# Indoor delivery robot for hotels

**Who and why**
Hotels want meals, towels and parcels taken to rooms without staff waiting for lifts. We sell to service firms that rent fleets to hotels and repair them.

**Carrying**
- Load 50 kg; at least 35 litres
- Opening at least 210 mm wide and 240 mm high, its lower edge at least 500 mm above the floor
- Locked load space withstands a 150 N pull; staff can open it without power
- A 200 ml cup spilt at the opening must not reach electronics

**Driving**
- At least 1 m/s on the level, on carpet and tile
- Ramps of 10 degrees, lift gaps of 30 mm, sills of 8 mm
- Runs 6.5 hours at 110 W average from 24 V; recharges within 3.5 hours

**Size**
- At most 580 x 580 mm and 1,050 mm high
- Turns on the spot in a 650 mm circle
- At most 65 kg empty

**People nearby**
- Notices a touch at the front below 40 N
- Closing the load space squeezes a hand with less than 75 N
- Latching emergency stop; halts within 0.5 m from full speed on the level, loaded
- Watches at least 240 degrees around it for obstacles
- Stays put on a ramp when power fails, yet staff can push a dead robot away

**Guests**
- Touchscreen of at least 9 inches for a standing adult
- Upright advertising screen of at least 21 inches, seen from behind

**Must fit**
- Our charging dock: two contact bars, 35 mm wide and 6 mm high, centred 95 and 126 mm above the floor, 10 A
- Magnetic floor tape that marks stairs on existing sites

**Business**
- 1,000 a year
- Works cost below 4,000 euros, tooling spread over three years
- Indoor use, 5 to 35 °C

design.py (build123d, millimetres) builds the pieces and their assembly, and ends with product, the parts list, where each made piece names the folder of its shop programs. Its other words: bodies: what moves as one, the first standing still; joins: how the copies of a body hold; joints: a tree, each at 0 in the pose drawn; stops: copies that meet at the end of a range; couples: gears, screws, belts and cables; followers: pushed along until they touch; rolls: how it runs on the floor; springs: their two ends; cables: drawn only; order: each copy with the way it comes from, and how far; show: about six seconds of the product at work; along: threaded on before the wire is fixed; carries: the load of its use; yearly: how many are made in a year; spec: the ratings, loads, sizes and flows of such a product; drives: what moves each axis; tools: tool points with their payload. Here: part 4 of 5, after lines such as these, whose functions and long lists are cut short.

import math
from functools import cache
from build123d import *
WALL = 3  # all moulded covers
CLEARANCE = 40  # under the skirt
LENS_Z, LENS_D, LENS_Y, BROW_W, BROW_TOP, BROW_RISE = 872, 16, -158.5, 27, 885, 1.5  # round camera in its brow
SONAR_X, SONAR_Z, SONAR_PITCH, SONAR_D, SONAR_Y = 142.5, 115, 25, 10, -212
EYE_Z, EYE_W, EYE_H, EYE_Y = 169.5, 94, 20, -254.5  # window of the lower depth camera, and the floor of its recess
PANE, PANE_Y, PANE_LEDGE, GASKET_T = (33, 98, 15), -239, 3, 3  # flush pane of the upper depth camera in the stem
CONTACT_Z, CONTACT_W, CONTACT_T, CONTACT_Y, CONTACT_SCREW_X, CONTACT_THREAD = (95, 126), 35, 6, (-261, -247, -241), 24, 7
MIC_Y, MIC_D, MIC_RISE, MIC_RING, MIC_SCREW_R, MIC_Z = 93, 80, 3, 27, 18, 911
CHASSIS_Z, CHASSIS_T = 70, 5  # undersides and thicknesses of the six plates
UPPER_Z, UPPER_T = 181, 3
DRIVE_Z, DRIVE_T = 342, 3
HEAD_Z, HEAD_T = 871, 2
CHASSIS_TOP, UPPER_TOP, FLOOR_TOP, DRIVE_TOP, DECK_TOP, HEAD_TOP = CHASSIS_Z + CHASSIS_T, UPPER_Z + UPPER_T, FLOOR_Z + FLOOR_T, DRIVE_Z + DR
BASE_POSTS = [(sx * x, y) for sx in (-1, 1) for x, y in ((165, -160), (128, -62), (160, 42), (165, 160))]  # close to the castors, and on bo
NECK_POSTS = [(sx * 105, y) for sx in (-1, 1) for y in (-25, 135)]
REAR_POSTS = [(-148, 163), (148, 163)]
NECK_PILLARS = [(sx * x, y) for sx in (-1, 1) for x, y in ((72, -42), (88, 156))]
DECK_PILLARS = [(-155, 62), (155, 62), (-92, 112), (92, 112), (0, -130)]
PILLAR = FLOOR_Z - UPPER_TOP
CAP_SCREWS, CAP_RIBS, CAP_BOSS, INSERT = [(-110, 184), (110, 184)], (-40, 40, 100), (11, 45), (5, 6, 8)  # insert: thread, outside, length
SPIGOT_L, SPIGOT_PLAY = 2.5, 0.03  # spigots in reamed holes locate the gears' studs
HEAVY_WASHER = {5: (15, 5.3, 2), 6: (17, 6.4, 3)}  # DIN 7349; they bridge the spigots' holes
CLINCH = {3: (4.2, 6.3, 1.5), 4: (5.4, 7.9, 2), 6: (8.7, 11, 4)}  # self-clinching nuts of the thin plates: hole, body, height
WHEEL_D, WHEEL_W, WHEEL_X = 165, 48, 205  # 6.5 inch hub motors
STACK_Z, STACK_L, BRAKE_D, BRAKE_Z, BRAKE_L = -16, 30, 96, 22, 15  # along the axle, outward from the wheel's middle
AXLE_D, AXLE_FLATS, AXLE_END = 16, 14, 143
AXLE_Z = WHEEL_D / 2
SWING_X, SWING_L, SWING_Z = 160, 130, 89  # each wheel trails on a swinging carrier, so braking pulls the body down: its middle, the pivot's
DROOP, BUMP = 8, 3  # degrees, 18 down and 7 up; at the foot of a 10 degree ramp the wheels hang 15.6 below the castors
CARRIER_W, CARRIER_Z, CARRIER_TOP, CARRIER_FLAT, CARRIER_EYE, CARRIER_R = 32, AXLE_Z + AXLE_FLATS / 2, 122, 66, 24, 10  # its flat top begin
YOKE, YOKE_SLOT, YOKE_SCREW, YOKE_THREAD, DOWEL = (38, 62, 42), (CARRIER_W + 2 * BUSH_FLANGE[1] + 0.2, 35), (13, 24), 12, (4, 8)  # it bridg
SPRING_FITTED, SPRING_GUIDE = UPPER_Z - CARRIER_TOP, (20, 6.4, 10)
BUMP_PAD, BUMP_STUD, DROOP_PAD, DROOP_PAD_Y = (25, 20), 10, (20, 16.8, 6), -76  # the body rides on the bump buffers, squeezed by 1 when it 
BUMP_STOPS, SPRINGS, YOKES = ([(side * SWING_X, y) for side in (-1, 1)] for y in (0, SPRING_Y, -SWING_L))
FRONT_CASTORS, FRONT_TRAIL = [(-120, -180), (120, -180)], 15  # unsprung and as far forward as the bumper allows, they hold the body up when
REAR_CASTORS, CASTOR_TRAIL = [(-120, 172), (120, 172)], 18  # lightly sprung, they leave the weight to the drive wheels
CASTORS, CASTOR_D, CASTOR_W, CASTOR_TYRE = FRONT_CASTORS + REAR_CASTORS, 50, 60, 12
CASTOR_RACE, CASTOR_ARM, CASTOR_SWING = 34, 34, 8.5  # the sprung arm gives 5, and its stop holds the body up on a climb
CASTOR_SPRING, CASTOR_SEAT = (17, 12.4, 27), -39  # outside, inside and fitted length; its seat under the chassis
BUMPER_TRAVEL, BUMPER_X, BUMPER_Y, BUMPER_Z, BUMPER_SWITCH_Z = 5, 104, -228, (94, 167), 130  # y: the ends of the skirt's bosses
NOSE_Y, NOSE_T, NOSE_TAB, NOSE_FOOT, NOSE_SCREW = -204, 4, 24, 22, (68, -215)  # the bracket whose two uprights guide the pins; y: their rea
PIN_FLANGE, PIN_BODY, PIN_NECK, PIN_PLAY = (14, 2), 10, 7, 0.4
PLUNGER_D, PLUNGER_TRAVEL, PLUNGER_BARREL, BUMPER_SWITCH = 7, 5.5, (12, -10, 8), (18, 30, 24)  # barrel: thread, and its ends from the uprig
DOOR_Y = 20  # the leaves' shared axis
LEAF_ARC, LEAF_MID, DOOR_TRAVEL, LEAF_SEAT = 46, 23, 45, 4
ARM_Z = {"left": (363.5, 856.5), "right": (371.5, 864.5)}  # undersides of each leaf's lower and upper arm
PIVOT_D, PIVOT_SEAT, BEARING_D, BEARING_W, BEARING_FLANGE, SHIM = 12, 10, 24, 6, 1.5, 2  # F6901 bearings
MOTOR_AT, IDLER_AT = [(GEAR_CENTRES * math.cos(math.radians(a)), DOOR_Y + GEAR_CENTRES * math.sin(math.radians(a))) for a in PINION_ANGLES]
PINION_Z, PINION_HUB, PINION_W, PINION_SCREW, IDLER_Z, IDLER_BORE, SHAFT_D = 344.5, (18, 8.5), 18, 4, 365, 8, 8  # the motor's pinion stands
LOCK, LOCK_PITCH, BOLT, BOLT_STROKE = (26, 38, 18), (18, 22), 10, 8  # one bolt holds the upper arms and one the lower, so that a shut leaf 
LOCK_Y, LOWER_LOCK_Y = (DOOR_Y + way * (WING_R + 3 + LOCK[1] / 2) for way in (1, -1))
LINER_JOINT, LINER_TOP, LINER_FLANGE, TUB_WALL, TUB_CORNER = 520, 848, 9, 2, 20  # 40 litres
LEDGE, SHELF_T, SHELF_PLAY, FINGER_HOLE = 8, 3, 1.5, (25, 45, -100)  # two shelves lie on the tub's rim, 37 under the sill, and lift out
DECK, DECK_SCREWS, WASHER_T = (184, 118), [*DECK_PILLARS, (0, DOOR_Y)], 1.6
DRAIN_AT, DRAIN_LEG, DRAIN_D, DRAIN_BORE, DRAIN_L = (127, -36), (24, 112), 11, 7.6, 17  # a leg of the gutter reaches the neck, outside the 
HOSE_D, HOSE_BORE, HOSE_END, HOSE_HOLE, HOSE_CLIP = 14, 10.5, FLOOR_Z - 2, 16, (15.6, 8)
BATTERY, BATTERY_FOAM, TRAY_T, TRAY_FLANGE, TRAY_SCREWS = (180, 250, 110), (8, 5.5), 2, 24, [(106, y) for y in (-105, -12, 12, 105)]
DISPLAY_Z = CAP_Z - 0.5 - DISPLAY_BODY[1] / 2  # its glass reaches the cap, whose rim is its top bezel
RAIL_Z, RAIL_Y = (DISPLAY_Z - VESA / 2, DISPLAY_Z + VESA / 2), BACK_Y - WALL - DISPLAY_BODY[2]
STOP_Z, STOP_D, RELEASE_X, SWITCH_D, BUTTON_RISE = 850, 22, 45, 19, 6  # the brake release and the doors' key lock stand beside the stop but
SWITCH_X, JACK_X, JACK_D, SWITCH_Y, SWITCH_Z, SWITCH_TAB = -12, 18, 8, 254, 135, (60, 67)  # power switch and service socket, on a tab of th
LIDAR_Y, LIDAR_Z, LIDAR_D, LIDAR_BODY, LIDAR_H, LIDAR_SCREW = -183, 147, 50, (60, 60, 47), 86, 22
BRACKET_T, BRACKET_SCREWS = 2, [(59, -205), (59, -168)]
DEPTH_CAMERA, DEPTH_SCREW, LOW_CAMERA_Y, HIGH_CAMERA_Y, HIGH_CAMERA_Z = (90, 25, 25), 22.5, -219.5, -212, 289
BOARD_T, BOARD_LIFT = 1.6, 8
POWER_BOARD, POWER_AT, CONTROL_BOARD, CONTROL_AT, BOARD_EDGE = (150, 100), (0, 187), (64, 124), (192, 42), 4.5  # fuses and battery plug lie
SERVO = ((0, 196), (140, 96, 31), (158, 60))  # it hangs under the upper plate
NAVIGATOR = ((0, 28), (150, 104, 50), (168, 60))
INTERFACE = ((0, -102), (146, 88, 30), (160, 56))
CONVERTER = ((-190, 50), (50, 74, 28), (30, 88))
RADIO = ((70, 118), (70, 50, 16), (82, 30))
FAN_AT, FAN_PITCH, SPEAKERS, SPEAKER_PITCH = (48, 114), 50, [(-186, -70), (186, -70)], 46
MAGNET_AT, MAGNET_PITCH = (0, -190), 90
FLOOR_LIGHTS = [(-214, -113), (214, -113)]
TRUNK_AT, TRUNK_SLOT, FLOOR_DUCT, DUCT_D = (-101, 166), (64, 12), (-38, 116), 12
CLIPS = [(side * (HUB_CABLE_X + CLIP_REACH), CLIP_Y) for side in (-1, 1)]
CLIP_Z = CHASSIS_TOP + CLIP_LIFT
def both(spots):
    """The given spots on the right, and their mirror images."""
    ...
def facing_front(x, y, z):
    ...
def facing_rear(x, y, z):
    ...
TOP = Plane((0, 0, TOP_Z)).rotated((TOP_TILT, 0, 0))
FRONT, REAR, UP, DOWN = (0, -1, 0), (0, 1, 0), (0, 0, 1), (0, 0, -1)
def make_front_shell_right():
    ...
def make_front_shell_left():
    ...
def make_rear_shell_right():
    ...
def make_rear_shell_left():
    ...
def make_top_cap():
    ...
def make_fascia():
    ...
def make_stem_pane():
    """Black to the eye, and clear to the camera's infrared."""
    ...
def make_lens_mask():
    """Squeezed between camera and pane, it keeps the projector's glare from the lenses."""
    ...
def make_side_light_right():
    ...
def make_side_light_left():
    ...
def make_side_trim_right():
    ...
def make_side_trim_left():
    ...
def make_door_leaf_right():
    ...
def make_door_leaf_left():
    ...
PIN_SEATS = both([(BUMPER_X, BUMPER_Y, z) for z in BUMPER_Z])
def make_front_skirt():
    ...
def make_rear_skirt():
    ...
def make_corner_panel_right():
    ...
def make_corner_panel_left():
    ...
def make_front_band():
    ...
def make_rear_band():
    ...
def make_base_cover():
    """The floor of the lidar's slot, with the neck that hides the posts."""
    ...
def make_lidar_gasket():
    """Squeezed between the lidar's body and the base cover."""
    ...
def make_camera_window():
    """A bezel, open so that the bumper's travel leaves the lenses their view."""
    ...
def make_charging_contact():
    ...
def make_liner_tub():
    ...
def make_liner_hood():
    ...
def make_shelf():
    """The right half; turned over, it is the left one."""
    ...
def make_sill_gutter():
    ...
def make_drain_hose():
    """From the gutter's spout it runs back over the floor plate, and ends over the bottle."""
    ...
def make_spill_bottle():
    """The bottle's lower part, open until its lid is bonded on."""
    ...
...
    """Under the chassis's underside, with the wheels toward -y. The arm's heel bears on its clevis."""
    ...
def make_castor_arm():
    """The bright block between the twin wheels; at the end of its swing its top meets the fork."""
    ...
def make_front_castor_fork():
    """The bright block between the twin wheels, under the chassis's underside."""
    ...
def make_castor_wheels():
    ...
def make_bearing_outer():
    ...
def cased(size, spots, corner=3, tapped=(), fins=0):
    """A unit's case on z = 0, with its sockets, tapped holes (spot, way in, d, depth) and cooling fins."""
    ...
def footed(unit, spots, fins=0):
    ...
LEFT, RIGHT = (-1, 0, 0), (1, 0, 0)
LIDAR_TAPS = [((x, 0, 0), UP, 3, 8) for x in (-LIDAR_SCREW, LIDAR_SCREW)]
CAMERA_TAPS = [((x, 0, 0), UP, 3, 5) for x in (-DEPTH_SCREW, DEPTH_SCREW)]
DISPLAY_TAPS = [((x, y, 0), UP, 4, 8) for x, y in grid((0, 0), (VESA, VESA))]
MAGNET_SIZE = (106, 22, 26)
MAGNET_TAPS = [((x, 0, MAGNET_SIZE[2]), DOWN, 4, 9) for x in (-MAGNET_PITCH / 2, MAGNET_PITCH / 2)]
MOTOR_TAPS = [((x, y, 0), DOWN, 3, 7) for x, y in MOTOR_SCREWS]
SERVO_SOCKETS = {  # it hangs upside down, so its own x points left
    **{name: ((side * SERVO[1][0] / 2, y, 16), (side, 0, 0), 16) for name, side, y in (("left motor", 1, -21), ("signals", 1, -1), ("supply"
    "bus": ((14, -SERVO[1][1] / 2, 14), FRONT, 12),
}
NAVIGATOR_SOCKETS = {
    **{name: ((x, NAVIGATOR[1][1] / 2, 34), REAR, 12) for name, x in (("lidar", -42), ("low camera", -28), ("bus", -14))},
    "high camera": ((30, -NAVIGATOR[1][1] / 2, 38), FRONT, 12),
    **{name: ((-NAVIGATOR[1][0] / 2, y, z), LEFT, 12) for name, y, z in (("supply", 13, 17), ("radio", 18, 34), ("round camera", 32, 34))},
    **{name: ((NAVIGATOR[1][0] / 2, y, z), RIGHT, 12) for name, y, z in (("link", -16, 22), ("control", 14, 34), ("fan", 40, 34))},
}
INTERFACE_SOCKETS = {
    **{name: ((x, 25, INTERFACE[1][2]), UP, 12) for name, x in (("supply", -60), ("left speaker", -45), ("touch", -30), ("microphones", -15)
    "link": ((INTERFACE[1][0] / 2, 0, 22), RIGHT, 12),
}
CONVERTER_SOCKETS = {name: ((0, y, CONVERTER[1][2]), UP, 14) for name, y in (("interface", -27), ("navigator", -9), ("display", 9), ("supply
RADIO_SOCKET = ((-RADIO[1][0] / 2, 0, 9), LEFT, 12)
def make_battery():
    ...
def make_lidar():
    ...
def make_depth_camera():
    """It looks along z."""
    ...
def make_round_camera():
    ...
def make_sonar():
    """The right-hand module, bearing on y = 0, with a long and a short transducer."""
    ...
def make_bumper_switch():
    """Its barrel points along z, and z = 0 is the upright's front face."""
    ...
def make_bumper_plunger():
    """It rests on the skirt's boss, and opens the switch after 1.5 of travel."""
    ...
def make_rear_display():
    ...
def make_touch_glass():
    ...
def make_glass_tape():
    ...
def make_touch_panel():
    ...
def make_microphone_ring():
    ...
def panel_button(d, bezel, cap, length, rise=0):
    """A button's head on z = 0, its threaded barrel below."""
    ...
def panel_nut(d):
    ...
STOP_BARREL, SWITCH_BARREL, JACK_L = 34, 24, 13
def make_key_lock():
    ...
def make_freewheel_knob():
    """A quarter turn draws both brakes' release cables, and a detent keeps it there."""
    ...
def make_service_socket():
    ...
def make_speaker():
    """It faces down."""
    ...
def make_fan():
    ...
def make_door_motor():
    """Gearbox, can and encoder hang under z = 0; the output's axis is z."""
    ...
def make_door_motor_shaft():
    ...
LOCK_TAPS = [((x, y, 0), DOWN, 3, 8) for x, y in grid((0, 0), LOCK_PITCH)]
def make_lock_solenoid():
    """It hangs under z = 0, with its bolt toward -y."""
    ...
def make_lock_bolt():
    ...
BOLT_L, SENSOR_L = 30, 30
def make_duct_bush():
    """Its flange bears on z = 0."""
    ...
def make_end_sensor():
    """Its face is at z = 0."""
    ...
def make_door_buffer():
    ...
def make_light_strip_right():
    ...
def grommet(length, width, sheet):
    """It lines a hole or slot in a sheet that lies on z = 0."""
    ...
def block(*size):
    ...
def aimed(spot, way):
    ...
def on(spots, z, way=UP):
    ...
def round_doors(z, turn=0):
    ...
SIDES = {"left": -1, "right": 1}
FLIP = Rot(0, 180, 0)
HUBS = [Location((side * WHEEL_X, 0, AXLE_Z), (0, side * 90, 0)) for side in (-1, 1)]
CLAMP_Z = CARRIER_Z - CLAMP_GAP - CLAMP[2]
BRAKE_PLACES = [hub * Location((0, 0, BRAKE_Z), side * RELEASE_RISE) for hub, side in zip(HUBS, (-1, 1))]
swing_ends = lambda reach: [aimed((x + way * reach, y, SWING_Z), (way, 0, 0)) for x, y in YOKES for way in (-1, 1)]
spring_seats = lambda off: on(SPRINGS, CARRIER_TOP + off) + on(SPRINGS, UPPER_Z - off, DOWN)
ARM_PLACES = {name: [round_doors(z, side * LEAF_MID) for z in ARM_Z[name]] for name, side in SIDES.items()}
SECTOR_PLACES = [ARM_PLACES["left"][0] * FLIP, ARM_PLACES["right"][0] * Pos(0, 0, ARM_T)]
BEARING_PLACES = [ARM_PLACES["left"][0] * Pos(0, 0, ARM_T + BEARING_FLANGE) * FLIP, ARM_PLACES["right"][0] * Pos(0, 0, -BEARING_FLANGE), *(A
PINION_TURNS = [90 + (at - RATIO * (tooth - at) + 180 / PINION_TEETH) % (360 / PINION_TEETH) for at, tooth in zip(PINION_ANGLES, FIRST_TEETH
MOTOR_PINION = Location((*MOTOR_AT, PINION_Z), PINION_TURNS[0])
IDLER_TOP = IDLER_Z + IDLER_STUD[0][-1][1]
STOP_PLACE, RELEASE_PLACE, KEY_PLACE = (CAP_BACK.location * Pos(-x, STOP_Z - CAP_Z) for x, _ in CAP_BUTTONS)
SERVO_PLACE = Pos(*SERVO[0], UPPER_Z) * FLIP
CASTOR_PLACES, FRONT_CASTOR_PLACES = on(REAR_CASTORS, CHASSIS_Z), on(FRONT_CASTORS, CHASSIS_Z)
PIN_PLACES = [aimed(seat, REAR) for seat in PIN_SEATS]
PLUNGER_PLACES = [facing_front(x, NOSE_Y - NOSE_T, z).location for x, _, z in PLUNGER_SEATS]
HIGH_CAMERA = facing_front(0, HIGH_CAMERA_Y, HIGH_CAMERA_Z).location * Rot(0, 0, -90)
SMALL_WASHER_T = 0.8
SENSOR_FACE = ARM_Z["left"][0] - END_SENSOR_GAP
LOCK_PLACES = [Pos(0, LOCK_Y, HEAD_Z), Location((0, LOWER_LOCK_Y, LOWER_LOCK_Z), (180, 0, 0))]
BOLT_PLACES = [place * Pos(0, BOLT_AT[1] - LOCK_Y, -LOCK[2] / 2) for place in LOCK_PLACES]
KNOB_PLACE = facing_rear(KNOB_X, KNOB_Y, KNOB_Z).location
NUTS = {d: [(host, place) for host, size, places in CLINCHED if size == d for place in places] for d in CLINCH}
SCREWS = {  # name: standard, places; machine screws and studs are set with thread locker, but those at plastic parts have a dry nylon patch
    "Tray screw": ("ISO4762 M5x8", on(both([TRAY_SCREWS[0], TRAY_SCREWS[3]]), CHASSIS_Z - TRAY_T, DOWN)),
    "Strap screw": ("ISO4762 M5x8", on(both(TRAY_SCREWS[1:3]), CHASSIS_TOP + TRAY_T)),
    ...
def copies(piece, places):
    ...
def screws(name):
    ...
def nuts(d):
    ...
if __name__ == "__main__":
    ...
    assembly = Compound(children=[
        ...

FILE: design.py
        Location() * make_floor_plate(),  # Floor plate-1
        Location() * make_drive_plate(),  # Drive plate-1
        Location() * make_deck_plate(),  # Deck plate-1
        Location() * make_head_plate(),  # Head plate-1
        Location() * make_nose_bracket(),  # Nose bracket-1
        *nuts(3),  # Clinch nut M3
        *nuts(4),  # Clinch nut M4
        *nuts(6),  # Clinch nut M6
        *copies(make_cap_insert(), on(CAP_SCREWS, HEAD_TOP, DOWN)),  # Cap insert
        *copies(make_base_post(), on(BASE_POSTS, CHASSIS_TOP)),  # Base post
        *copies(make_neck_post(), on(NECK_POSTS, UPPER_TOP)),  # Neck post
        *copies(make_rear_post(), on(REAR_POSTS, DRIVE_TOP)),  # Rear post
        *copies(hex_spacer(*HEX_PILLAR), on(NECK_PILLARS, UPPER_TOP) + on(DECK_PILLARS, DRIVE_TOP) + on(BUMP_STOPS, UPPER_Z, DOWN)),  # Pillar
        Location() * make_front_shell_right(),  # Front shell right-1
        Location() * make_front_shell_left(),  # Front shell left-1
        Location() * make_rear_shell_right(),  # Rear shell right-1
        Location() * make_rear_shell_left(),  # Rear shell left-1
        Location() * make_top_cap(),  # Top cap-1
        Location() * make_fascia(),  # Fascia-1
        facing_front(0, PANE_Y, HIGH_CAMERA_Z).location * make_stem_pane(),  # Stem pane-1
        HIGH_CAMERA * Pos(0, 0, DEPTH_CAMERA[2]) * make_lens_mask(),  # Lens mask-1
        Location() * make_side_light_right(),  # Side light right-1
        Location() * make_side_light_left(),  # Side light left-1
        Location() * make_side_trim_right(),  # Side trim right-1
        Location() * make_side_trim_left(),  # Side trim left-1
        Location() * make_light_strip_right(),  # Light strip right-1
        Location() * mirror(make_light_strip_right(), Plane.YZ),  # Light strip left-1
        Location() * make_front_skirt(),  # Front skirt-1
        Location() * make_rear_skirt(),  # Rear skirt-1
        Location() * make_corner_panel_right(),  # Corner panel right-1
        Location() * make_corner_panel_left(),  # Corner panel left-1
        Location() * make_front_band(),  # Front band-1
        Location() * make_rear_band(),  # Rear band-1
        Location() * make_base_cover(),  # Base cover-1
        facing_front(0, EYE_Y, EYE_Z).location * make_camera_window(),  # Camera window-1
        *copies(make_charging_contact(), [Pos(0, 0, z - CONTACT_T / 2) for z in CONTACT_Z]),  # Charging contact
        Location() * make_liner_tub(),  # Liner tub-1
        Location() * make_liner_hood(),  # Liner hood-1
        *copies(make_shelf(), [round_doors(LINER_JOINT + SHELF_T) * FLIP, round_doors(LINER_JOINT)]),  # Shelf
        Location() * make_sill_gutter(),  # Sill gutter-1
        Location() * make_spill_bottle(),  # Spill bottle-1
        Location() * make_bottle_lid(),  # Bottle lid-1
        Location() * make_drain_hose(),  # Drain hose-1
        aimed((*DRAIN_AT, DRIVE_Z - 3), DOWN) * sleeve(HOSE_CLIP[0], HOSE_D - 0.2, HOSE_CLIP[1]),  # Hose clip-1
        Location() * make_door_brush(),  # Door brush-1
        round_doors(0, -LEAF_MID) * make_door_leaf_left(),  # Door leaf left-1
        round_doors(0, LEAF_MID) * make_door_leaf_right(),  # Door leaf right-1
        *copies(make_lower_arm(), [ARM_PLACES[name][0] for name in SIDES]),  # Lower arm
        *copies(make_upper_arm(), [ARM_PLACES[name][1] for name in SIDES]),  # Upper arm
        *copies(make_gear_sector(), SECTOR_PLACES),  # Gear sector
        *copies(make_bearing_outer(), BEARING_PLACES),  # Bearing outer
        *copies(sleeve(18, PIVOT_D, BEARING_W), BEARING_PLACES),  # Bearing inner
        round_doors(DRIVE_TOP - SPIGOT_L) * make_lower_pivot(),  # Lower pivot-1
        round_doors(HEAD_Z) * FLIP * make_upper_pivot(),  # Upper pivot-1
        round_doors(BEARING_Z["right"][0] + BEARING_W) * make_pivot_spacer(),  # Pivot spacer-1
        *copies(sleeve(16, PIVOT_D + 0.1, SHIM), [round_doors(z - SHIM) for z in BEARING_Z["right"]]),  # Shim ring
        *copies(sleeve(16, 6.4, WASHER_T), [round_doors(BEARING_Z["left"][1] - WASHER_T), *swing_ends(YOKE[1] / 2)]),  # Large washer
        *copies(grommet(DUCT_D, DUCT_D, CHASSIS_T), on(CHASSIS_DUCTS, CHASSIS_Z)),  # Round grommet
        Pos(*TRUNK_AT, DRIVE_Z) * grommet(*TRUNK_SLOT, DRIVE_T),  # Lower slot grommet-1
        Pos(*TRUNK_AT, HEAD_Z) * grommet(*TRUNK_SLOT, HEAD_T),  # Upper slot grommet-1
        Pos(*MOTOR_AT, DRIVE_Z) * make_door_motor(),  # Door motor-1
        Location((*MOTOR_AT, DRIVE_Z), PINION_TURNS[0]) * make_door_motor_shaft(),  # Door motor shaft-1
        MOTOR_PINION * make_motor_pinion(),  # Motor pinion-1
        MOTOR_PINION * aimed((SHAFT_D / 2 + 4.5, 0, PINION_SCREW), RIGHT) * make_set_screw(),  # Set screw-1
        Pos(*IDLER_AT, DRIVE_TOP - SPIGOT_L) * make_idler_stud(),  # Idler stud-1
        Location((*IDLER_AT, IDLER_Z), PINION_TURNS[1]) * make_idler_pinion(),  # Idler pinion-1
        Pos(*IDLER_AT, IDLER_TOP) * sleeve(10, 5.3, 1),  # Idler washer-1
        aimed((*IDLER_AT, DRIVE_Z), DOWN) * sleeve(*HEAVY_WASHER[5]),  # Heavy washer M5-1
        *copies(make_end_sensor(), on(END_SENSORS, SENSOR_FACE)),  # End sensor
        *copies(panel_nut(8), on(END_SENSORS, DRIVE_Z, DOWN) + on(END_SENSORS, DRIVE_TOP)),  # End sensor nut
        *copies(make_door_buffer(), on(BUFFERS, DRIVE_TOP)),  # Door buffer
        *copies(make_lock_solenoid(), LOCK_PLACES),  # Lock solenoid
        *copies(make_lock_bolt(), BOLT_PLACES),  # Lock bolt
        Pos(0, LOWER_LOCK_Y, DRIVE_TOP) * make_lock_block(),  # Lock block-1
        Pos(0, LOWER_LOCK_Y, DRIVE_Z) * make_duct_bush(),  # Duct bush-1
        aimed((0, DOOR_Y, DRIVE_Z), DOWN) * sleeve(*HEAVY_WASHER[6]),  # Heavy washer M6-1
        *copies(make_swing_yoke(), [Location((x, y, CHASSIS_TOP + YOKE[2]), 90) * FLIP for x, y in YOKES]),  # Swing yoke
        *copies(make_yoke_dowel(), on(YOKE_DOWELS, CHASSIS_TOP - DOWEL[1] / 2)),  # Yoke dowel
        *copies(make_swing_pin(), [aimed((x - YOKE[1] / 2, y, SWING_Z), RIGHT) for x, y in YOKES]),  # Swing pin
        *copies(make_wheel_carrier(), [Pos(x, y, SWING_Z) for x, y in YOKES]),  # Wheel carrier
        *copies(make_swing_bush(), swing_ends(CARRIER_W / 2)),  # Swing bush

        *copies(make_axle_clamp(), [Pos(side * SWING_X, 0, CLAMP_Z) for side in (-1, 1)]),  # Axle clamp
        *copies(make_suspension_spring(), on(SPRINGS, CARRIER_TOP)),  # Suspension spring
        *copies(sleeve(*SPRING_GUIDE), spring_seats(0)),  # Spring guide
        *copies(make_droop_buffer(), on(both([(SWING_X, DROOP_PAD_Y)]), CHASSIS_TOP, DOWN)),  # Droop buffer
        *copies(make_bump_buffer(), on(BUMP_STOPS, UPPER_Z - PILLAR, DOWN)),  # Bump buffer
        *copies(make_hub_stator(), HUBS),  # Hub stator
        *copies(sleeve(98, 62, 4), [hub * Pos(0, 0, z) for hub in HUBS for z in (STACK_Z - 4, STACK_Z + STACK_L)]),  # Hub winding
        *copies(sleeve(52, AXLE_D, BOARD_T), [hub * Pos(0, 0, -3 - BOARD_T) for hub in HUBS]),  # Hub encoder
        *copies(sleeve(32, AXLE_D + 0.04, 8), [hub * Pos(0, 0, z) for hub in HUBS for z in (-22, 10)]),  # Hub bearing
        *copies(sleeve(114, 105.5, STACK_L), [hub * Pos(0, 0, STACK_Z) for hub in HUBS]),  # Hub magnets
        *copies(make_hub_rotor(), HUBS),  # Hub rotor
        *copies(sleeve(BRAKE_D, 50, 2), [hub * Pos(0, 0, BRAKE_Z) for hub in HUBS]),  # Hub brake lining
        *copies(make_hub_brake(), BRAKE_PLACES),  # Hub brake
        *copies(make_hub_cap(), BRAKE_PLACES),  # Hub cap
        *copies(make_hub_tyre(), HUBS),  # Hub tyre
        *copies(make_castor_stem(), CASTOR_PLACES),  # Castor stem
        *copies(make_castor_fork(), CASTOR_PLACES),  # Castor fork
        *copies(make_castor_arm(), CASTOR_PLACES),  # Castor arm
        *copies(sleeve(*CASTOR_SPRING), [place * Pos(0, -CASTOR_TRAIL, CASTOR_SEAT) for place in CASTOR_PLACES]),  # Castor spring
        *copies(make_castor_wheels(), [aimed((x, y - CASTOR_TRAIL, CASTOR_D / 2), RIGHT) for x, y in REAR_CASTORS]),  # Castor wheels
        *copies(make_castor_stem(), FRONT_CASTOR_PLACES),  # Front castor stem
        *copies(make_front_castor_fork(), FRONT_CASTOR_PLACES),  # Front castor fork
        *copies(make_castor_wheels(), [aimed((x, y - FRONT_TRAIL, CASTOR_D / 2), RIGHT) for x, y in FRONT_CASTORS]),  # Front castor wheels
        *copies(make_castor_nut(), on(CASTORS, CHASSIS_TOP)),  # Castor nut
        Pos(0, 0, CLEARANCE) * make_battery_tray(),  # Battery tray-1
        Pos(0, 0, BATTERY_Z) * make_battery(),  # Battery-1
        Pos(0, 0, STRAP_TOP - TRAY_T - BATTERY_FOAM[0]) * block(160, 40, BATTERY_FOAM[0]),  # Battery pad-1
        Pos(0, 0, STRAP_TOP) * FLIP * make_battery_strap(),  # Battery strap-1
        SERVO_PLACE * footed(SERVO, SERVO_SOCKETS.values()),  # Servo drive-1
        *copies(hex_spacer(*CLIP_SPACER), on(CLIPS, CHASSIS_TOP)),  # Clip spacer
        *copies(make_cable_clip(), [Location((x, y, CLIP_Z), 180 * (x < 0)) for x, y in CLIPS]),  # Cable clip
        Pos(*POWER_AT, CHASSIS_TOP + BOARD_LIFT) * make_power_board(),  # Power board-1
        Pos(*CONTROL_AT, FLOOR_TOP + BOARD_LIFT) * make_control_board(),  # Control board-1
        *copies(hex_spacer(*BOARD_SPACER), on(board_holes(POWER_BOARD, POWER_AT), CHASSIS_TOP) + on(board_holes(CONTROL_BOARD, CONTROL_AT), FLOOR_TOP)),  # Board spacer
        Pos(*NAVIGATOR[0], FLOOR_TOP) * footed(NAVIGATOR, NAVIGATOR_SOCKETS.values(), 12),  # Navigation computer-1
        Pos(*INTERFACE[0], FLOOR_TOP) * footed(INTERFACE, INTERFACE_SOCKETS.values()),  # Interface computer-1
        Pos(*CONVERTER[0], FLOOR_TOP) * footed(CONVERTER, CONVERTER_SOCKETS.values()),  # Converter-1
        Pos(*RADIO[0], HEAD_TOP) * footed(RADIO, [RADIO_SOCKET]),  # Radio-1
        Pos(*FAN_AT, FLOOR_TOP) * make_fan(),  # Fan-1
        *copies(make_speaker(), on(SPEAKERS, FLOOR_TOP)),  # Speaker
        Pos(0, BRACKET_Y, LIDAR_Z - BRACKET_T) * make_lidar_bracket(),  # Lidar bracket-1
        Pos(0, LIDAR_Y, LIDAR_Z) * make_lidar(),  # Lidar-1
        Pos(0, LIDAR_Y, LIDAR_Z + LIDAR_BODY[2]) * make_lidar_gasket(),  # Lidar gasket-1
        *copies(make_depth_camera(), [facing_front(0, LOW_CAMERA_Y, EYE_Z).location, HIGH_CAMERA]),  # Depth camera
        *copies(make_sonar(), [Pos(-SONAR_X, SONAR_Y, SONAR_Z) * FLIP, Pos(SONAR_X, SONAR_Y, SONAR_Z)]),  # Sonar
        Pos(*MAGNET_AT, CHASSIS_Z - MAGNET_SIZE[2]) * cased(MAGNET_SIZE, [((40, MAGNET_SIZE[1] / 2, 16), REAR, 12)], 3, MAGNET_TAPS),  # Magnetic sensor-1
        *copies(make_bumper_pin(), PIN_PLACES),  # Bumper pin
        *copies(make_bumper_spring(), [place * Pos(0, 0, PIN_FLANGE[1]) for place in PIN_PLACES]),  # Bumper spring
        *copies(sleeve(9, 4.3, SMALL_WASHER_T), [aimed((x, NOSE_Y, z), REAR) for x, _, z in PIN_SEATS]),  # Bumper washer
        *copies(make_bumper_switch(), PLUNGER_PLACES),  # Bumper switch
        *copies(make_bumper_plunger(), PLUNGER_PLACES),  # Bumper plunger
        *copies(panel_nut(PLUNGER_BARREL[0]), [place * Pos(0, 0, z) for z in (0, -NOSE_T - 4) for place in PLUNGER_PLACES]),  # Bumper switch nut
        *copies(block(10, 36, 3), [Pos(x, y, CHASSIS_Z - 3) for x, y in FLOOR_LIGHTS]),  # Floor light
        facing_front(0, LENS_Y, LENS_Z).location * make_round_camera(),  # Round camera-1
        TOP.location * make_touch_glass(),  # Touch glass-1
        TOP.location * make_glass_tape(),  # Glass tape-1
        TOP.location * make_touch_panel(),  # Touch panel-1
        Pos(0, MIC_Y, MIC_Z) * make_microphone_ring(),  # Microphone ring-1
        facing_rear(0, RAIL_Y, DISPLAY_Z).location * make_rear_display(),  # Rear display-1
        *copies(make_display_rail(), [facing_front(0, RAIL_Y, z).location for z in RAIL_Z]),  # Display rail
        STOP_PLACE * panel_button(STOP_D, STOP_D + 8, 38, STOP_BARREL),  # Stop button-1
        STOP_PLACE * Pos(0, 0, -WALL) * FLIP * panel_nut(STOP_D),  # Stop button nut-1
        RELEASE_PLACE * panel_button(SWITCH_D, SWITCH_D + 3, 0, SWITCH_BARREL, BUTTON_RISE),  # Release button-1
        KEY_PLACE * make_key_lock(),  # Key lock-1
        *copies(panel_nut(SWITCH_D), [place * Pos(0, 0, -WALL) * FLIP for place in (RELEASE_PLACE, KEY_PLACE)]),  # Release nut
        aimed((SWITCH_X, SWITCH_Y, SWITCH_Z), REAR) * panel_button(SWITCH_D, SWITCH_D + 3, 0, SWITCH_BARREL, BUTTON_RISE),  # Power switch-1
        aimed((SWITCH_X, SWITCH_Y - UPPER_T, SWITCH_Z), FRONT) * panel_nut(SWITCH_D),  # Power switch nut-1
        aimed((JACK_X, SWITCH_Y, SWITCH_Z), REAR) * make_service_socket(),  # Service socket-1
        aimed((JACK_X, SWITCH_Y - UPPER_T, SWITCH_Z), FRONT) * panel_nut(JACK_D),  # Service socket nut-1
        KNOB_PLACE * make_freewheel_knob(),  # Freewheel knob-1
        KNOB_PLACE * Pos(0, 0, -UPPER_T) * FLIP * panel_nut(SWITCH_D),  # Freewheel knob nut-1
        *screws("Tray screw"),  # Tray screw
        *screws("Strap screw"),  # Strap screw
        *screws("Nose screw"),  # Nose screw
        *screws("Clip screw"),  # Clip screw
        *screws("Lock screw"),  # Lock screw
        *screws("Chassis screw"),  # Chassis screw
        *screws("Lower lock screw"),  # Lower lock screw
        *screws("Yoke screw"),  # Yoke screw
        *screws("Swing pin screw"),  # Swing pin screw
        *screws("Spring guide screw"),  # Spring guide screw
        *screws("Upper plate screw"),  # Upper plate screw
        *screws("Neck post screw"),  # Neck post screw
        *screws("Drive plate screw"),  # Drive plate screw
        *screws("Rear post screw"),  # Rear post screw
        *screws("Head plate screw"),  # Head plate screw
        *screws("Floor screw"),  # Floor screw
        *screws("Deck screw"),  # Deck screw
        *screws("Liner screw"),  # Liner screw
        *screws("Pivot screw"),  # Pivot screw
        *screws("Clamp screw"),  # Clamp screw
        *screws("Idler screw"),  # Idler screw
        *screws("Motor screw"),  # Motor screw
        *screws("Sector screw"),  # Sector screw
        *screws("Leaf screw"),  # Leaf screw
        *screws("Servo screw"),  # Servo screw
        *screws("Tray unit screw"),  # Tray unit screw
        *screws("Radio screw"),  # Radio screw
        *screws("Fan screw"),  # Fan screw
        *screws("Speaker screw"),  # Speaker screw
        *screws("Board screw"),  # Board screw
        *screws("Magnetic sensor screw"),  # Magnetic sensor screw
        *screws("Bracket screw"),  # Bracket screw
        *screws("Lidar screw"),  # Lidar screw
        *screws("Camera screw"),  # Camera screw
        *screws("Terminal screw"),  # Terminal screw
        *screws("Contact screw"),  # Contact screw
        *screws("Sonar screw"),  # Sonar screw
        *screws("Microphone screw"),  # Microphone screw
        *screws("Panel screw"),  # Panel screw
        *screws("Fascia screw"),  # Fascia screw
        *screws("Front skirt screw"),  # Front skirt screw
        *screws("Front shell screw"),  # Front shell screw
        *screws("Rail screw"),  # Rail screw
        *screws("Display screw"),  # Display screw
        *screws("Rear skirt screw"),  # Rear skirt screw
        *screws("Rear shell screw"),  # Rear shell screw
        *screws("Cover screw"),  # Cover screw
        *screws("Cap screw"),  # Cap screw
    ])


# ================================================================ the product
def names(piece, first, last=None):
    return [f"{piece}-{k}" for k in range(first, (last or first) + 1)]


def every(name):
    return names(name, 1, len(SCREWS[name][1]))


def made(material, finish):
    return {"material": material, "finish": finish}


def bought(what, finish, grams, material=None, threads=()):
    return {"bought": what, "finish": finish, "grams": grams, **({"material": material} if material else {}), **({"threads": list(threads)} if threads else {})}


def thread(male, d, start, end, pitch=None):
    return {"male": male, "d": d, "pitch": pitch or PITCH[d], "from": start, "to": end}


def tapped(holes):
    return [thread(False, d, at, tuple(Vector(at) + Vector(way) * depth)) for at, way, d, depth in holes]


def spacer_threads(d, flats, length, stud, depth):
    return [thread(True, d, (0, 0, 0), (0, 0, -stud)), thread(False, d, (0, 0, length), (0, 0, length - depth))]


def put(what, way=UP, travel=40):
    return {"put": what if isinstance(what, list) else [what], "from": way, "travel": travel}


def group(name, steps, way, travel):
    return [{"group": name, "steps": steps}, put(f"@{name}", way, travel)]


def first(copy):
    return {"put": [copy]}


def nuts_in(host):
    return [(f"Clinch nut M{d}-{k}", place) for d in NUTS for k, (copy, place) in enumerate(NUTS[d], 1) if copy == host]


def clinched(host):
    """The steps that start a group with a plate, and press its nuts in."""
    ways = {}
    for nut, place in nuts_in(host):
        ways.setdefault(tuple(round(v, 4) + 0.0 for v in place.z_axis.direction), []).append(nut)
    return [first(host), *(put(batch, way, 5) for way, batch in ways.items())]


WHITE, BLACK, CHARCOAL, STEEL = "#f1eee6 paint", "#08080a plastic", "#151618 plastic", "mild steel S235"
MADE = {
    **{name: made("ABS", WHITE) for name in ("Front shell right", "Front shell left", "Rear shell right", "Rear shell left", "Top cap", "Door leaf left", "Door leaf right")},
    **{name: made("ABS", CHARCOAL) for name in ("Front skirt", "Rear skirt", "Side trim right", "Side trim left")},
    **{name: made("ABS", "#a9a8a3 paint") for name in ("Corner panel right", "Corner panel left")},
    **{name: made("ABS", "#c8323c plastic") for name in ("Front band", "Rear band")},
    **{name: made("PC", "#7a62e8 plastic") for name in ("Side light right", "Side light left")},
    **{name: made("ABS", "light grey plastic") for name in ("Liner tub", "Liner hood", "Sill gutter")},
    **{name: made(STEEL, "black paint") for name in ("Chassis plate", "Floor plate", "Battery tray", "Battery strap")},
    **{name: made(STEEL, "zinc steel") for name in ("Upper plate", "Drive plate", "Deck plate", "Head plate", "Lidar bracket", "Nose bracket", "Display rail", "Lower arm", "Upper arm")},
    **{name: made("aluminium 6063-T6", "aluminium") for name in ("Base post", "Neck post", "Rear post")},
    **{name: made("aluminium 6061-T6", "aluminium") for name in ("Wheel carrier", "Swing yoke", "Axle clamp", "Pivot spacer", "Lock block")},
    **{name: made("foam", "black rubber") for name in ("Lens mask", "Lidar gasket")},
    **{name: made("stainless steel 303", "stainless steel") for name in ("Lower pivot", "Upper pivot", "Idler stud", "Bumper pin")},
    "Fascia": made("PC-ABS", BLACK),
    "Stem pane": made("acrylic", BLACK),
    "Shelf": made("aluminium 5052-H32", "aluminium"),
    "Base cover": made("ABS", BLACK),
    "Spill bottle": made("ABS", BLACK),
    "Bottle lid": made("ABS", BLACK),
    "Camera window": made("acrylic", BLACK),
    "Charging contact": made("brass C260", "nickel"),
    "Swing pin": made("hardened shaft steel", "steel"),
    "Suspension spring": made("spring steel", "steel"),
    "Bumper spring": made("spring steel", "steel"),
    "Gear sector": made("acetal (POM)", "white plastic"),
    "Motor pinion": made("steel C45", "blackened steel"),
    "Idler pinion": made("brass C360", "brass"),
    "Power board": made("FR4", "green plastic"),
    "Control board": made("FR4", "green plastic"),
}
HUB = "servo hub motor 6.5 inch 24 V 200 W, 9 N m at 8 A, with Hall sensors, 1024-line encoder and 12 N m spring-applied brake with cable release and release switch"
CASTOR = "sprung twin-wheel swivel castor 50 mm with M10 stem, 50 kg, 5 mm travel, 20 N preload, 20 N/mm"
FRONT_CASTOR = "twin-wheel swivel castor 50 mm with M10 stem, 60 kg"
GEARMOTOR = "planetary gear motor 36 mm 24 V 10 W, 51:1, 60 rpm, 0.7 N m, with encoder and 8 mm shaft in two ball bearings"
BEARING, TOUCH = "flanged ball bearing F6901-2Z 12 x 24 x 6", "cover glass with 10.1 inch capacitive touch sensor and bonding tape"
PLUNGER = "panel-mount plunger microswitch M12, 24 V 3 A, normally closed, 5.5 mm travel"
SOLENOID = "solenoid bolt lock 24 V 8 W, spring-extended, 10 x 10 bolt, 8 mm stroke, holds 600 N, with release cable"
BARREL = [thread(True, SWITCH_D, (0, 0, 0), (0, 0, -SWITCH_BARREL), 1)]
BOUGHT = {
    "Hub stator": bought(HUB, "steel", 1250, "steel"),
    "Hub winding": bought(HUB, "copper", 160, "copper"),
    "Hub encoder": bought(HUB, "green plastic", 10),
    "Hub bearing": bought(HUB, "steel", 30, "steel"),
    "Hub magnets": bought(HUB, "nickel", 330, "steel"),
    "Hub rotor": bought(HUB, "black paint", 700, "aluminium"),
    "Hub brake": bought(HUB, "zinc steel", 560, "steel"),
    "Hub brake lining": bought(HUB, "dark grey plastic", 30),
    "Hub cap": bought(HUB, "black paint", 70, "aluminium"),
    "Hub tyre": bought(HUB, "black rubber", 470, "polyurethane"),
    "Castor stem": bought(CASTOR, "zinc steel", 70, "steel", [thread(True, 10, (0, 0, 0), (0, 0, 18))]),
    "Castor fork": bought(CASTOR, "zinc steel", 130, "steel"),
    "Castor arm": bought(CASTOR, "aluminium", 85, "aluminium"),
    "Castor spring": bought(CASTOR, "steel", 8, "spring steel"),
    "Castor wheels": bought(CASTOR, "#3a3a38 plastic", 80, "polyurethane"),
    "Castor nut": {"bought": "ISO7040 M10"},
    "Front castor stem": bought(FRONT_CASTOR, "zinc steel", 70, "steel", [thread(True, 10, (0, 0, 0), (0, 0, 18))]),
    "Front castor fork": bought(FRONT_CASTOR, "aluminium", 150, "aluminium"),
    "Front castor wheels": bought(FRONT_CASTOR, "#3a3a38 plastic", 80, "polyurethane"),
    "Swing bush": bought("flanged PTFE-lined plain bush 12 x 14 x 12", "bronze", 5, "bronze"),
    "Yoke dowel": {"bought": "ISO2338 4x8"},
    "Spring guide": bought("round aluminium spacer 6.4 x 20 x 10", "aluminium", 8, "aluminium"),
    "Droop buffer": {"bought": "FOOT 20x6"},
    "Bump buffer": bought("cylindrical rubber buffer 25 x 20 with M6 x 10 stud, 100 N/mm", "black rubber", 20, "rubber", [thread(True, 6, (0, 0, 0), (0, 0, -BUMP_STUD))]),
    "Pillar": bought("hexagon spacer M6 x 40 male-female", "zinc steel", 26, "steel", spacer_threads(*HEX_PILLAR)),
    "Board spacer": bought("hexagon spacer M3 x 8 male-female", "brass", 2, "brass", spacer_threads(*BOARD_SPACER)),
    "Clip spacer": bought("hexagon spacer M4 x 50 male-female", "zinc steel", 15, "steel", spacer_threads(*CLIP_SPACER)),
    "Cable clip": bought("nylon P-clip cable clamp 6 mm", "black plastic", 1),
    "Bearing outer": bought(BEARING, "steel", 7, "steel"),
    "Bearing inner": bought(BEARING, "steel", 5, "steel"),
    "Shim ring": bought("support ring 12 x 16 x 2", "steel", 1.4, "steel"),
    "Large washer": bought("large washer 6.4 x 16 x 1.6", "zinc steel", 2, "steel"),
    **{f"Heavy washer M{d}": bought(f"heavy washer DIN 7349, {hole} x {outside} x {t}", "zinc steel", grams, "steel") for (d, (outside, hole, t)), grams in zip(HEAVY_WASHER.items(), (2.4, 4.6))},
    "Bumper washer": {"bought": "ISO7089 M4"},
    "Drain hose": bought("black silicone hose 10.5 x 14, cut to length", "black rubber", 23, "silicone"),
    "Hose clip": bought("spring band hose clip 14 mm", "zinc steel", 2, "spring steel"),
    "Door brush": bought("self-adhesive brush strip 15 mm, cut to length", "black plastic", 25),
    "Lock solenoid": bought(SOLENOID, "zinc steel", 85, "steel", tapped(LOCK_TAPS)),
    "Lock bolt": bought(SOLENOID, "steel", 22, "steel"),
    "Cap insert": {"bought": "INSERT M5x8"},
    **{f"Clinch nut M{d}": {"bought": f"CLINCH M{d}"} for d in CLINCH},
    "Duct bush": bought("flanged nylon cable bush for a 12 mm hole, 17 long", "black plastic", 1, "nylon"),
    "Round grommet": bought("rubber grommet for a 12 mm hole in 5 mm sheet", "black rubber", 1, "rubber"),
    "Lower slot grommet": bought("oblong rubber grommet for a 64 x 12 slot in 3 mm sheet", "black rubber", 2, "rubber"),
    "Upper slot grommet": bought("oblong rubber grommet for a 64 x 12 slot in 2 mm sheet", "black rubber", 2, "rubber"),
    "Idler washer": {"bought": "ISO7089 M5"},
    "Set screw": {"bought": "ISO4026 M4x5"},
    "Door motor": bought(GEARMOTOR, "zinc steel", 320, "steel", tapped(MOTOR_TAPS)),
    "Door motor shaft": bought(GEARMOTOR, "steel", 20, "steel"),
    "End sensor": bought("inductive proximity sensor M8 x 1, 24 V, NPN, 2 mm range", "nickel", 15, "brass", [thread(True, 8, (0, 0, 0), (0, 0, -SENSOR_L))]),
    "End sensor nut": bought("lock nut M8 x 1", "nickel", 3, "brass", [thread(False, 8, (0, 0, 0), (0, 0, 4))]),
    "Door buffer": bought("rubber-sleeved steel stop pin 12 x 22 with M4 stud", "black rubber", 10, "steel", [thread(True, 4, (0, 0, 0), (0, 0, -6))]),
    "Battery": bought("lithium iron phosphate battery 24 V 30 Ah with protection board, thermistor and coulomb-counting gauge on RS-485", "#2456a8 plastic", 6500),
    "Battery pad": bought("self-adhesive foam pad 160 x 40 x 8", "black rubber", 7, "foam"),
    "Servo drive": bought("two-channel servo drive 24 V, 2 x 15 A, CAN, with logic supply, two brake outputs, and enable, forward-limit and brake-release inputs", "black paint", 450, "aluminium"),
    "Navigation computer": bought("fanless navigation computer 12 V 25 W with inertial sensor", "dark grey paint", 1100, "aluminium"),
    "Interface computer": bought("Android interface computer 12 V 10 W with audio amplifier", "grey paint", 450, "aluminium"),
    "Converter": bought("DC converter 24 V to 12 V 120 W", "aluminium", 280, "aluminium"),
    "Radio": bought("Wi-Fi, 4G and lift radio module 5 V 2 W with built-in antennas", "black plastic", 70),
    "Fan": bought("fan 60 x 15, 12 V 1.5 W", "black plastic", 40),
    "Speaker": bought("speaker 4 ohm 5 W, 54 mm", "blackened steel", 90),
    "Lidar": bought("270 degree lidar, 25 m, 12 V 4 W", "black plastic", 250, threads=tapped(LIDAR_TAPS)),
    "Depth camera": bought("stereo depth camera, USB 5 V 2 W", "dark grey paint", 75, "aluminium", tapped(CAMERA_TAPS)),
    "Round camera": bought("barrel camera 16 mm, USB 5 V 1 W", "black plastic", 8, "ABS"),
    "Sonar": bought("ultrasonic sensor pair 5 V, RS-485", "black plastic", 20),
    "Magnetic sensor": bought("magnetic strip sensor 5 V, RS-485", "black plastic", 110, threads=tapped(MAGNET_TAPS)),
    "Bumper switch": bought(PLUNGER, "black plastic", 30, threads=[thread(True, PLUNGER_BARREL[0], *((0, 0, z) for z in PLUNGER_BARREL[1:]), 1)]),
    "Bumper plunger": bought(PLUNGER, "steel", 8, "steel"),
    "Bumper switch nut": bought("panel nut M12 x 1", "nickel", 4, "brass", [thread(False, PLUNGER_BARREL[0], (0, 0, 0), (0, 0, 4), 1)]),
    "Floor light": bought("self-adhesive blue LED strip 24 V 0.5 W", "#5a78ff plastic", 3),
    "Light strip right": bought("self-adhesive violet LED strip 24 V 1 W", "white plastic", 5),
    "Light strip left": bought("self-adhesive violet LED strip 24 V 1 W, left lead", "white plastic", 5),
    "Touch glass": bought(TOUCH, "clear", 200, "glass"),
    "Glass tape": bought(TOUCH, BLACK, 2, "foam"),
    "Touch panel": bought("10.1 inch display module 229 x 149, 12 V 5 W, with touch controller", "#4f9ad8 plastic", 240),
    "Microphone ring": bought("six-microphone array, USB 5 V 1 W", "green plastic", 15),
    "Rear display": bought("24 inch open-frame display 12 V 25 W with cover glass", BLACK, 3800, threads=tapped(DISPLAY_TAPS)),
    "Stop button": bought("latching emergency stop button 22 mm, two normally closed contacts, 24 V 5 A", "red plastic", 45, threads=[thread(True, STOP_D, (0, 0, 0), (0, 0, -STOP_BARREL), 1)]),
    "Stop button nut": bought("panel nut M22 x 1", "black plastic", 3, threads=[thread(False, STOP_D, (0, 0, 0), (0, 0, 4), 1)]),
    "Power switch": bought("latching push switch 19 mm, 24 V 3 A", "stainless steel", 20, threads=BARREL),
    "Release button": bought("momentary push switch 19 mm, 24 V 3 A", "stainless steel", 20, threads=BARREL),
    "Key lock": bought("key-operated cable release 19 mm, for two cables", "nickel", 45, "zinc", BARREL),
    "Freewheel knob": bought("quarter-turn cable release knob 19 mm with detent, for two Bowden cables, 12 mm pull", "red plastic", 60, threads=BARREL),
    **{name: bought("panel nut M19 x 1", "nickel", 5, "brass", [thread(False, SWITCH_D, (0, 0, 0), (0, 0, 4), 1)]) for name in ("Power switch nut", "Release nut", "Freewheel knob nut")},
    "Service socket": {"bought": "JACK 5.5x2.1"},
    "Service socket nut": bought("panel nut M8 x 1", "nickel", 3, "brass", [thread(False, JACK_D, (0, 0, 0), (0, 0, 4))]),
    **{name: {"bought": standard} for name, (standard, _) in SCREWS.items()},
}

bodies, joints, stops, springs, joins, wheels = {"chassis": ["Chassis plate-1"]}, [], [], [], [], []
drives, followers, wheel_steps, arm_groups, leaf_steps = [], [], [], {}, []

for k, (name, side) in enumerate(SIDES.items(), 1):
    pair = lambda piece: names(piece, 2 * k - 1, 2 * k)
    clamp_screws = names("Clamp screw", 4 * k - 3, 4 * k)
    fixed = [f"Hub stator-{k}", f"Hub encoder-{k}", f"Hub brake-{k}", f"Hub cap-{k}", *pair("Hub winding")]
    turning = [f"Hub rotor-{k}", f"Hub tyre-{k}", f"Hub magnets-{k}", f"Hub brake lining-{k}", *pair("Hub bearing")]
    bodies[f"{name} carrier"] = [f"Wheel carrier-{k}", f"Axle clamp-{k}", *pair("Swing bush"), f"Spring guide-{k}", f"Spring guide screw-{k}", *clamp_screws, *fixed]
    bodies[f"{name} wheel"] = turning
    joints += [
        {"name": f"{name} suspension", "type": "hinge", "on": "chassis", "moves": f"{name} carrier", "at": (*YOKES[k - 1], SWING_Z), "axis": RIGHT, "range": (-DROOP, BUMP)},
        {"name": f"{name} wheel", "type": "hinge", "on": f"{name} carrier", "moves": f"{name} wheel", "at": (side * WHEEL_X, 0, AXLE_Z), "axis": RIGHT},
    ]
    stops += [{"joint": f"{name} suspension", "at": at, "between": [f"Wheel carrier-{k}", f"{buffer} buffer-{k}"]} for at, buffer in ((-DROOP, "Droop"), (BUMP, "Bump"))]
    springs.append({"copy": f"Suspension spring-{k}", "from": [f"{name} carrier", (*SPRINGS[k - 1], CARRIER_TOP)], "to": ["chassis", (*SPRINGS[k - 1], UPPER_Z)]})
    joins += [[bush, f"Wheel carrier-{k}", "press"] for bush in pair("Swing bush")] + [[f"Hub stator-{k}", f"Axle clamp-{k}", "clamp"], [f"Droop buffer-{k}", "Chassis plate-1", "glue"]]
    joins += [[dowel, f"Swing yoke-{k}", "glue"] for dowel in pair("Yoke dowel")]  # with retaining compound
    drives.append({"joint": f"{name} wheel", "by": [f"Hub stator-{k}", f"Hub rotor-{k}"], "rated": 9, "peak": 16, "speed": 840, "brake": True})
    wheels.append([f"{name} wheel", f"Hub tyre-{k}"])
    wheel_steps += group(f"{name} wheel unit", [
        first(f"Wheel carrier-{k}"), *(put(bush, way) for bush, way in zip(pair("Swing bush"), (LEFT, RIGHT))), put(f"Spring guide-{k}"), put(f"Spring guide screw-{k}"),
        put(fixed + turning, DOWN, 120), put(f"Axle clamp-{k}", DOWN), put(clamp_screws, DOWN),
        *group(f"{name} yoke", [first(f"Swing yoke-{k}"), put(pair("Yoke dowel"), DOWN)], UP, 60), put(f"Swing pin-{k}", (-side, 0, 0), 70),
        *(put(copy, way) for n, way in zip((2 * k - 1, 2 * k), (LEFT, RIGHT)) for copy in (f"Large washer-{n + 1}", f"Swing pin screw-{n}")),
    ], UP, 190)
    sector_screws, leaf_screws = names("Sector screw", 3 * k - 2, 3 * k), names("Leaf screw", 4 * k - 3, 4 * k)
    bodies[f"{name} door"] = [f"Door leaf {name}-1", f"Lower arm-{k}", f"Upper arm-{k}", f"Gear sector-{k}", f"Bearing outer-{k}", f"Bearing outer-{k + 2}", *sector_screws, *leaf_screws, *(nut for arm in ("Lower", "Upper") for nut, _ in nuts_in(f"{arm} arm-{k}"))]
    joints.append({"name": f"{name} door", "type": "hinge", "on": "chassis", "moves": f"{name} door", "at": (0, DOOR_Y, ARM_Z[name][0]), "axis": (0, 0, side), "range": (0, DOOR_TRAVEL), "after": {"lock bolt": BOLT_STROKE, "lower lock bolt": BOLT_STROKE}})
    joins += [[f"Bearing outer-{k}", f"Lower arm-{k}", "glue"], [f"Bearing outer-{k + 2}", f"Upper arm-{k}", "glue"]]
    lower = [*clinched(f"Lower arm-{k}"), put([f"Bearing outer-{k}", f"Bearing inner-{k}"], (0, 0, -side)), put(f"Gear sector-{k}", (0, 0, side)), put(sector_screws, (0, 0, side))]
    upper = [*clinched(f"Upper arm-{k}"), put([f"Bearing outer-{k + 2}", f"Bearing inner-{k + 2}"], DOWN)]
    arm_groups[name] = group(f"{name} lower arm", lower, UP, 60), group(f"{name} upper arm", upper, DOWN, 40)
    outward = (side * math.sin(math.radians(LEAF_MID)), -math.cos(math.radians(LEAF_MID)), 0)
    leaf_steps += [put(f"Door leaf {name}-1", (side * math.sin(math.radians(LEAF_MID)), outward[1], 0), 120), put(leaf_screws, outward)]  # tightened with both bolts home, which sets the leaf upright
    bodies[f"{name} plunger"] = [f"Bumper plunger-{k}"]
    joints.append({"name": f"{name} plunger", "type": "slide", "on": "chassis", "moves": f"{name} plunger", "at": (side * BUMPER_X, NOSE_Y, BUMPER_SWITCH_Z), "axis": REAR, "range": (0, PLUNGER_TRAVEL)})
    followers.append({"joint": f"{name} plunger", "between": [f"Bumper plunger-{k}", "Front skirt-1"], "toward": -1})
    joins += [[f"Side light {name}-1", f"Front shell {name}-1", "glue"], [f"Side trim {name}-1", f"Front shell {name}-1", "glue"], [f"Light strip {name}-1", f"Side light {name}-1", "glue"], [f"Floor light-{k}", "Chassis plate-1", "glue"]]  # the LED strips hold by their own tape
for k, (x, y) in enumerate(FRONT_CASTORS, 1):
    name = f"front {'left' if x < 0 else 'right'} castor"
    bodies[f"{name} fork"], bodies[f"{name} wheels"] = [f"Front castor fork-{k}"], [f"Front castor wheels-{k}"]
    joints += [
        {"name": f"{name} swivel", "type": "hinge", "on": "chassis", "moves": f"{name} fork", "at": (x, y, CHASSIS_Z - 12), "axis": UP},
        {"name": f"{name} wheels", "type": "hinge", "on": f"{name} fork", "moves": f"{name} wheels", "at": (x, y - FRONT_TRAIL, CASTOR_D / 2), "axis": RIGHT},
    ]
    wheels.append([f"{name} wheels", f"Front castor wheels-{k}"])
for k, (x, y) in enumerate(REAR_CASTORS, 1):
    name = f"rear {'left' if x < 0 else 'right'} castor"
    bodies[f"{name} fork"], bodies[f"{name} arm"], bodies[f"{name} wheels"] = [f"Castor fork-{k}"], [f"Castor arm-{k}"], [f"Castor wheels-{k}"]
    joints += [
        {"name": f"{name} swivel", "type": "hinge", "on": "chassis", "moves": f"{name} fork", "at": (x, y, CHASSIS_Z - 12), "axis": UP},
        {"name": f"{name} arm", "type": "hinge", "on": f"{name} fork", "moves": f"{name} arm", "at": CASTOR_PIVOT.origin + (x, y, CHASSIS_Z), "axis": LEFT, "range": (0, CASTOR_SWING)},
        {"name": f"{name} wheels", "type": "hinge", "on": f"{name} arm", "moves": f"{name} wheels", "at": (x, y - CASTOR_TRAIL, CASTOR_D / 2), "axis": RIGHT},
    ]
    stops += [{"joint": f"{name} arm", "at": at, "between": [f"Castor arm-{k}", f"Castor fork-{k}"]} for at in (0, CASTOR_SWING)]
    springs.append({"copy": f"Castor spring-{k}", "from": [f"{name} arm", (x, y - CASTOR_TRAIL, CHASSIS_Z + CASTOR_SEAT)], "to": [f"{name} fork", (x, y - CASTOR_TRAIL, CHASSIS_Z + CASTOR_ROOF)]})
    wheels.append([f"{name} wheels", f"Castor wheels-{k}"])
bodies["bumper"] = [
    "Front skirt-1", "Corner panel left-1", "Corner panel right-1", "Camera window-1", *names("Sonar", 1, 2), *names("Charging contact", 1, 2), *names("Bumper pin", 1, 4), *names("Bumper washer", 1, 4),
    *(copy for name in ("Panel screw", "Sonar screw", "Contact screw", "Terminal screw", "Front skirt screw") for copy in every(name)),
]
joints.append({"name": "bumper", "type": "slide", "on": "chassis", "moves": "bumper", "at": (BUMPER_X, NOSE_Y, BUMPER_Z[0]), "axis": REAR, "range": (0, BUMPER_TRAVEL)})
stops += [{"joint": "bumper", "at": 0, "between": ["Bumper washer-2", "Nose bracket-1"]}, {"joint": "bumper", "at": BUMPER_TRAVEL, "between": ["Bumper pin-2", "Nose bracket-1"]}]
springs += [{"copy": f"Bumper spring-{k}", "from": ["bumper", (x, y + PIN_FLANGE[1], z)], "to": ["chassis", (x, NOSE_Y - NOSE_T, z)]} for k, (x, y, z) in enumerate(PIN_SEATS, 1)]
bodies["motor pinion"], bodies["idler pinion"] = ["Motor pinion-1", "Door motor shaft-1", "Set screw-1"], ["Idler pinion-1"]
joints += [{"name": name, "type": "hinge", "on": "chassis", "moves": name, "at": (*at, IDLER_Z), "axis": UP} for name, at in (("motor pinion", MOTOR_AT), ("idler pinion", IDLER_AT))]
drives.append({"joint": "left door", "by": ["Door motor-1", "Door motor shaft-1"], "rated": 4, "peak": 9, "speed": 18})  # the torque is shared by both leaves
for k, (name, place, way) in enumerate(zip(("lock bolt", "lower lock bolt"), BOLT_PLACES, (REAR, FRONT)), 1):
    bodies[name] = [f"Lock bolt-{k}"]
    joints.append({"name": name, "type": "slide", "on": "chassis", "moves": name, "at": place.position, "axis": way, "range": (0, BOLT_STROKE)})
    drives.append({"joint": name, "by": [f"Lock solenoid-{k}", f"Lock bolt-{k}"], "rated": 3, "peak": 5, "speed": 100})  # the coil only pulls, and the lock's own spring returns the bolt
joins += [["Liner hood-1", "Liner tub-1", "glue"], ["Round camera-1", "Top cap-1", "glue"], ["Drain hose-1", "Sill gutter-1", "press"], ["Bottle lid-1", "Spill bottle-1", "glue"], ["Spill bottle-1", "Base cover-1", "rests"], ["Hose clip-1", "Drain hose-1", "clamp"], ["Duct bush-1", "Lock block-1", "press"], *([shelf, "Liner tub-1", "rests"] for shelf in names("Shelf", 1, 2))]
TAPED = [
    ("Camera window", "Front skirt"), ("Stem pane", "Fascia"), ("Glass tape", "Top cap"), ("Touch panel", "Top cap"), ("Battery pad", "Battery strap"),
    ("Door brush", "Liner hood"), ("Sill gutter", "Drive plate"), ("Lidar gasket", "Lidar"),
]
joins += [[f"{piece}-1", f"{host}-1", "glue"] for piece, host in TAPED] + [["Lens mask-1", "Depth camera-2", "glue"]]  # adhesive tape
joins += [[f"Clinch nut M{d}-{k}", host, "press"] for d in NUTS for k, (host, _) in enumerate(NUTS[d], 1)]
joins += [[insert, "Top cap-1", "press"] for insert in names("Cap insert", 1, 2)]

order = [
    first("Chassis plate-1"), put(names("Round grommet", 1, 3)),
    *(put([f"Castor {part}-{k}" for part in ("stem", "fork", "arm", "spring", "wheels")], DOWN) for k in (1, 2)),
    *(put([f"Front castor {part}-{k}" for part in ("stem", "fork", "wheels")], DOWN) for k in (1, 2)),
    put(names("Castor nut", 1, 4)),
    put(["Magnetic sensor-1", *names("Floor light", 1, 2)], DOWN),
    put(every("Magnetic sensor screw")),
    put(names("Board spacer", 1, 4)), put("Power board-1"), put(names("Board screw", 1, 4)),
    put(names("Base post", 1, len(BASE_POSTS))), put(every("Chassis screw"), DOWN),
    put(names("Clip spacer", 1, 2)), put(names("Cable clip", 1, 2)), put(every("Clip screw")),
    put(names("Droop buffer", 1, 2), UP, 120),
    *wheel_steps, put(every("Yoke screw"), DOWN),
    put(names("Suspension spring", 1, 2), UP, 80),
    *group("strap", [first("Battery strap-1"), put("Battery pad-1", DOWN, 100)], UP, 110), put(every("Strap screw"), UP, 110),
    *group("upper plate", [
        *clinched("Upper plate-1"),
        put(names("Neck post", 1, 4) + names("Pillar", 1, 4)), put(every("Neck post screw") + names("Pillar", 10, 11), DOWN),
        put(names("Bump buffer", 1, 2) + names("Spring guide", 3, 4), DOWN), put(names("Spring guide screw", 3, 4), DOWN),
        put("Servo drive-1", DOWN, 80), put(every("Servo screw"), DOWN),
        put(["Power switch-1", "Service socket-1", "Freewheel knob-1"], REAR), *({"put": [nut], "path": [(0, -reach, 0), (0, 0, -40)]} for nut, reach in (("Power switch nut-1", 23), ("Service socket nut-1", 12), ("Freewheel knob nut-1", 23))),
        *group("lidar", [first("Lidar bracket-1"), put("Depth camera-1", FRONT), put(names("Camera screw", 1, 2), REAR), put("Lidar-1", UP, 50), put(every("Lidar screw"), DOWN), put("Lidar gasket-1", UP, 50)], DOWN, 90),
        put(every("Bracket screw"), DOWN),
    ], UP, 80),
    put(every("Upper plate screw")),  # on a stand, with the wheels hanging, these screws draw the springs down the last 7
    *group("battery", [first("Battery tray-1"), put("Battery-1", UP, 40)], DOWN, 130), put(every("Tray screw"), DOWN),
    *group("bumper", [
        first("Front skirt-1"),
        put(["Corner panel left-1", "Corner panel right-1", "Camera window-1"], FRONT, 150), put(every("Panel screw"), REAR),
        put(names("Sonar", 1, 2) + names("Charging contact", 1, 2), REAR), put(every("Sonar screw") + every("Contact screw") + every("Terminal screw"), REAR),
        put(names("Bumper pin", 1, 4), REAR), put(names("Bumper spring", 1, 4), REAR),
        *group("nose bracket", [
            first("Nose bracket-1"),
            *(step for k in (1, 2) for step in group(f"switch {k}", [{"put": [f"Bumper switch-{k}", f"Bumper plunger-{k}"]}, put(f"Bumper switch nut-{k + 2}", FRONT)], REAR, 40)),
            put(names("Bumper switch nut", 1, 2), FRONT),
        ], REAR, 200),
        put(names("Bumper washer", 1, 4), REAR), put(every("Front skirt screw"), REAR, 50),
    ], FRONT, 280),
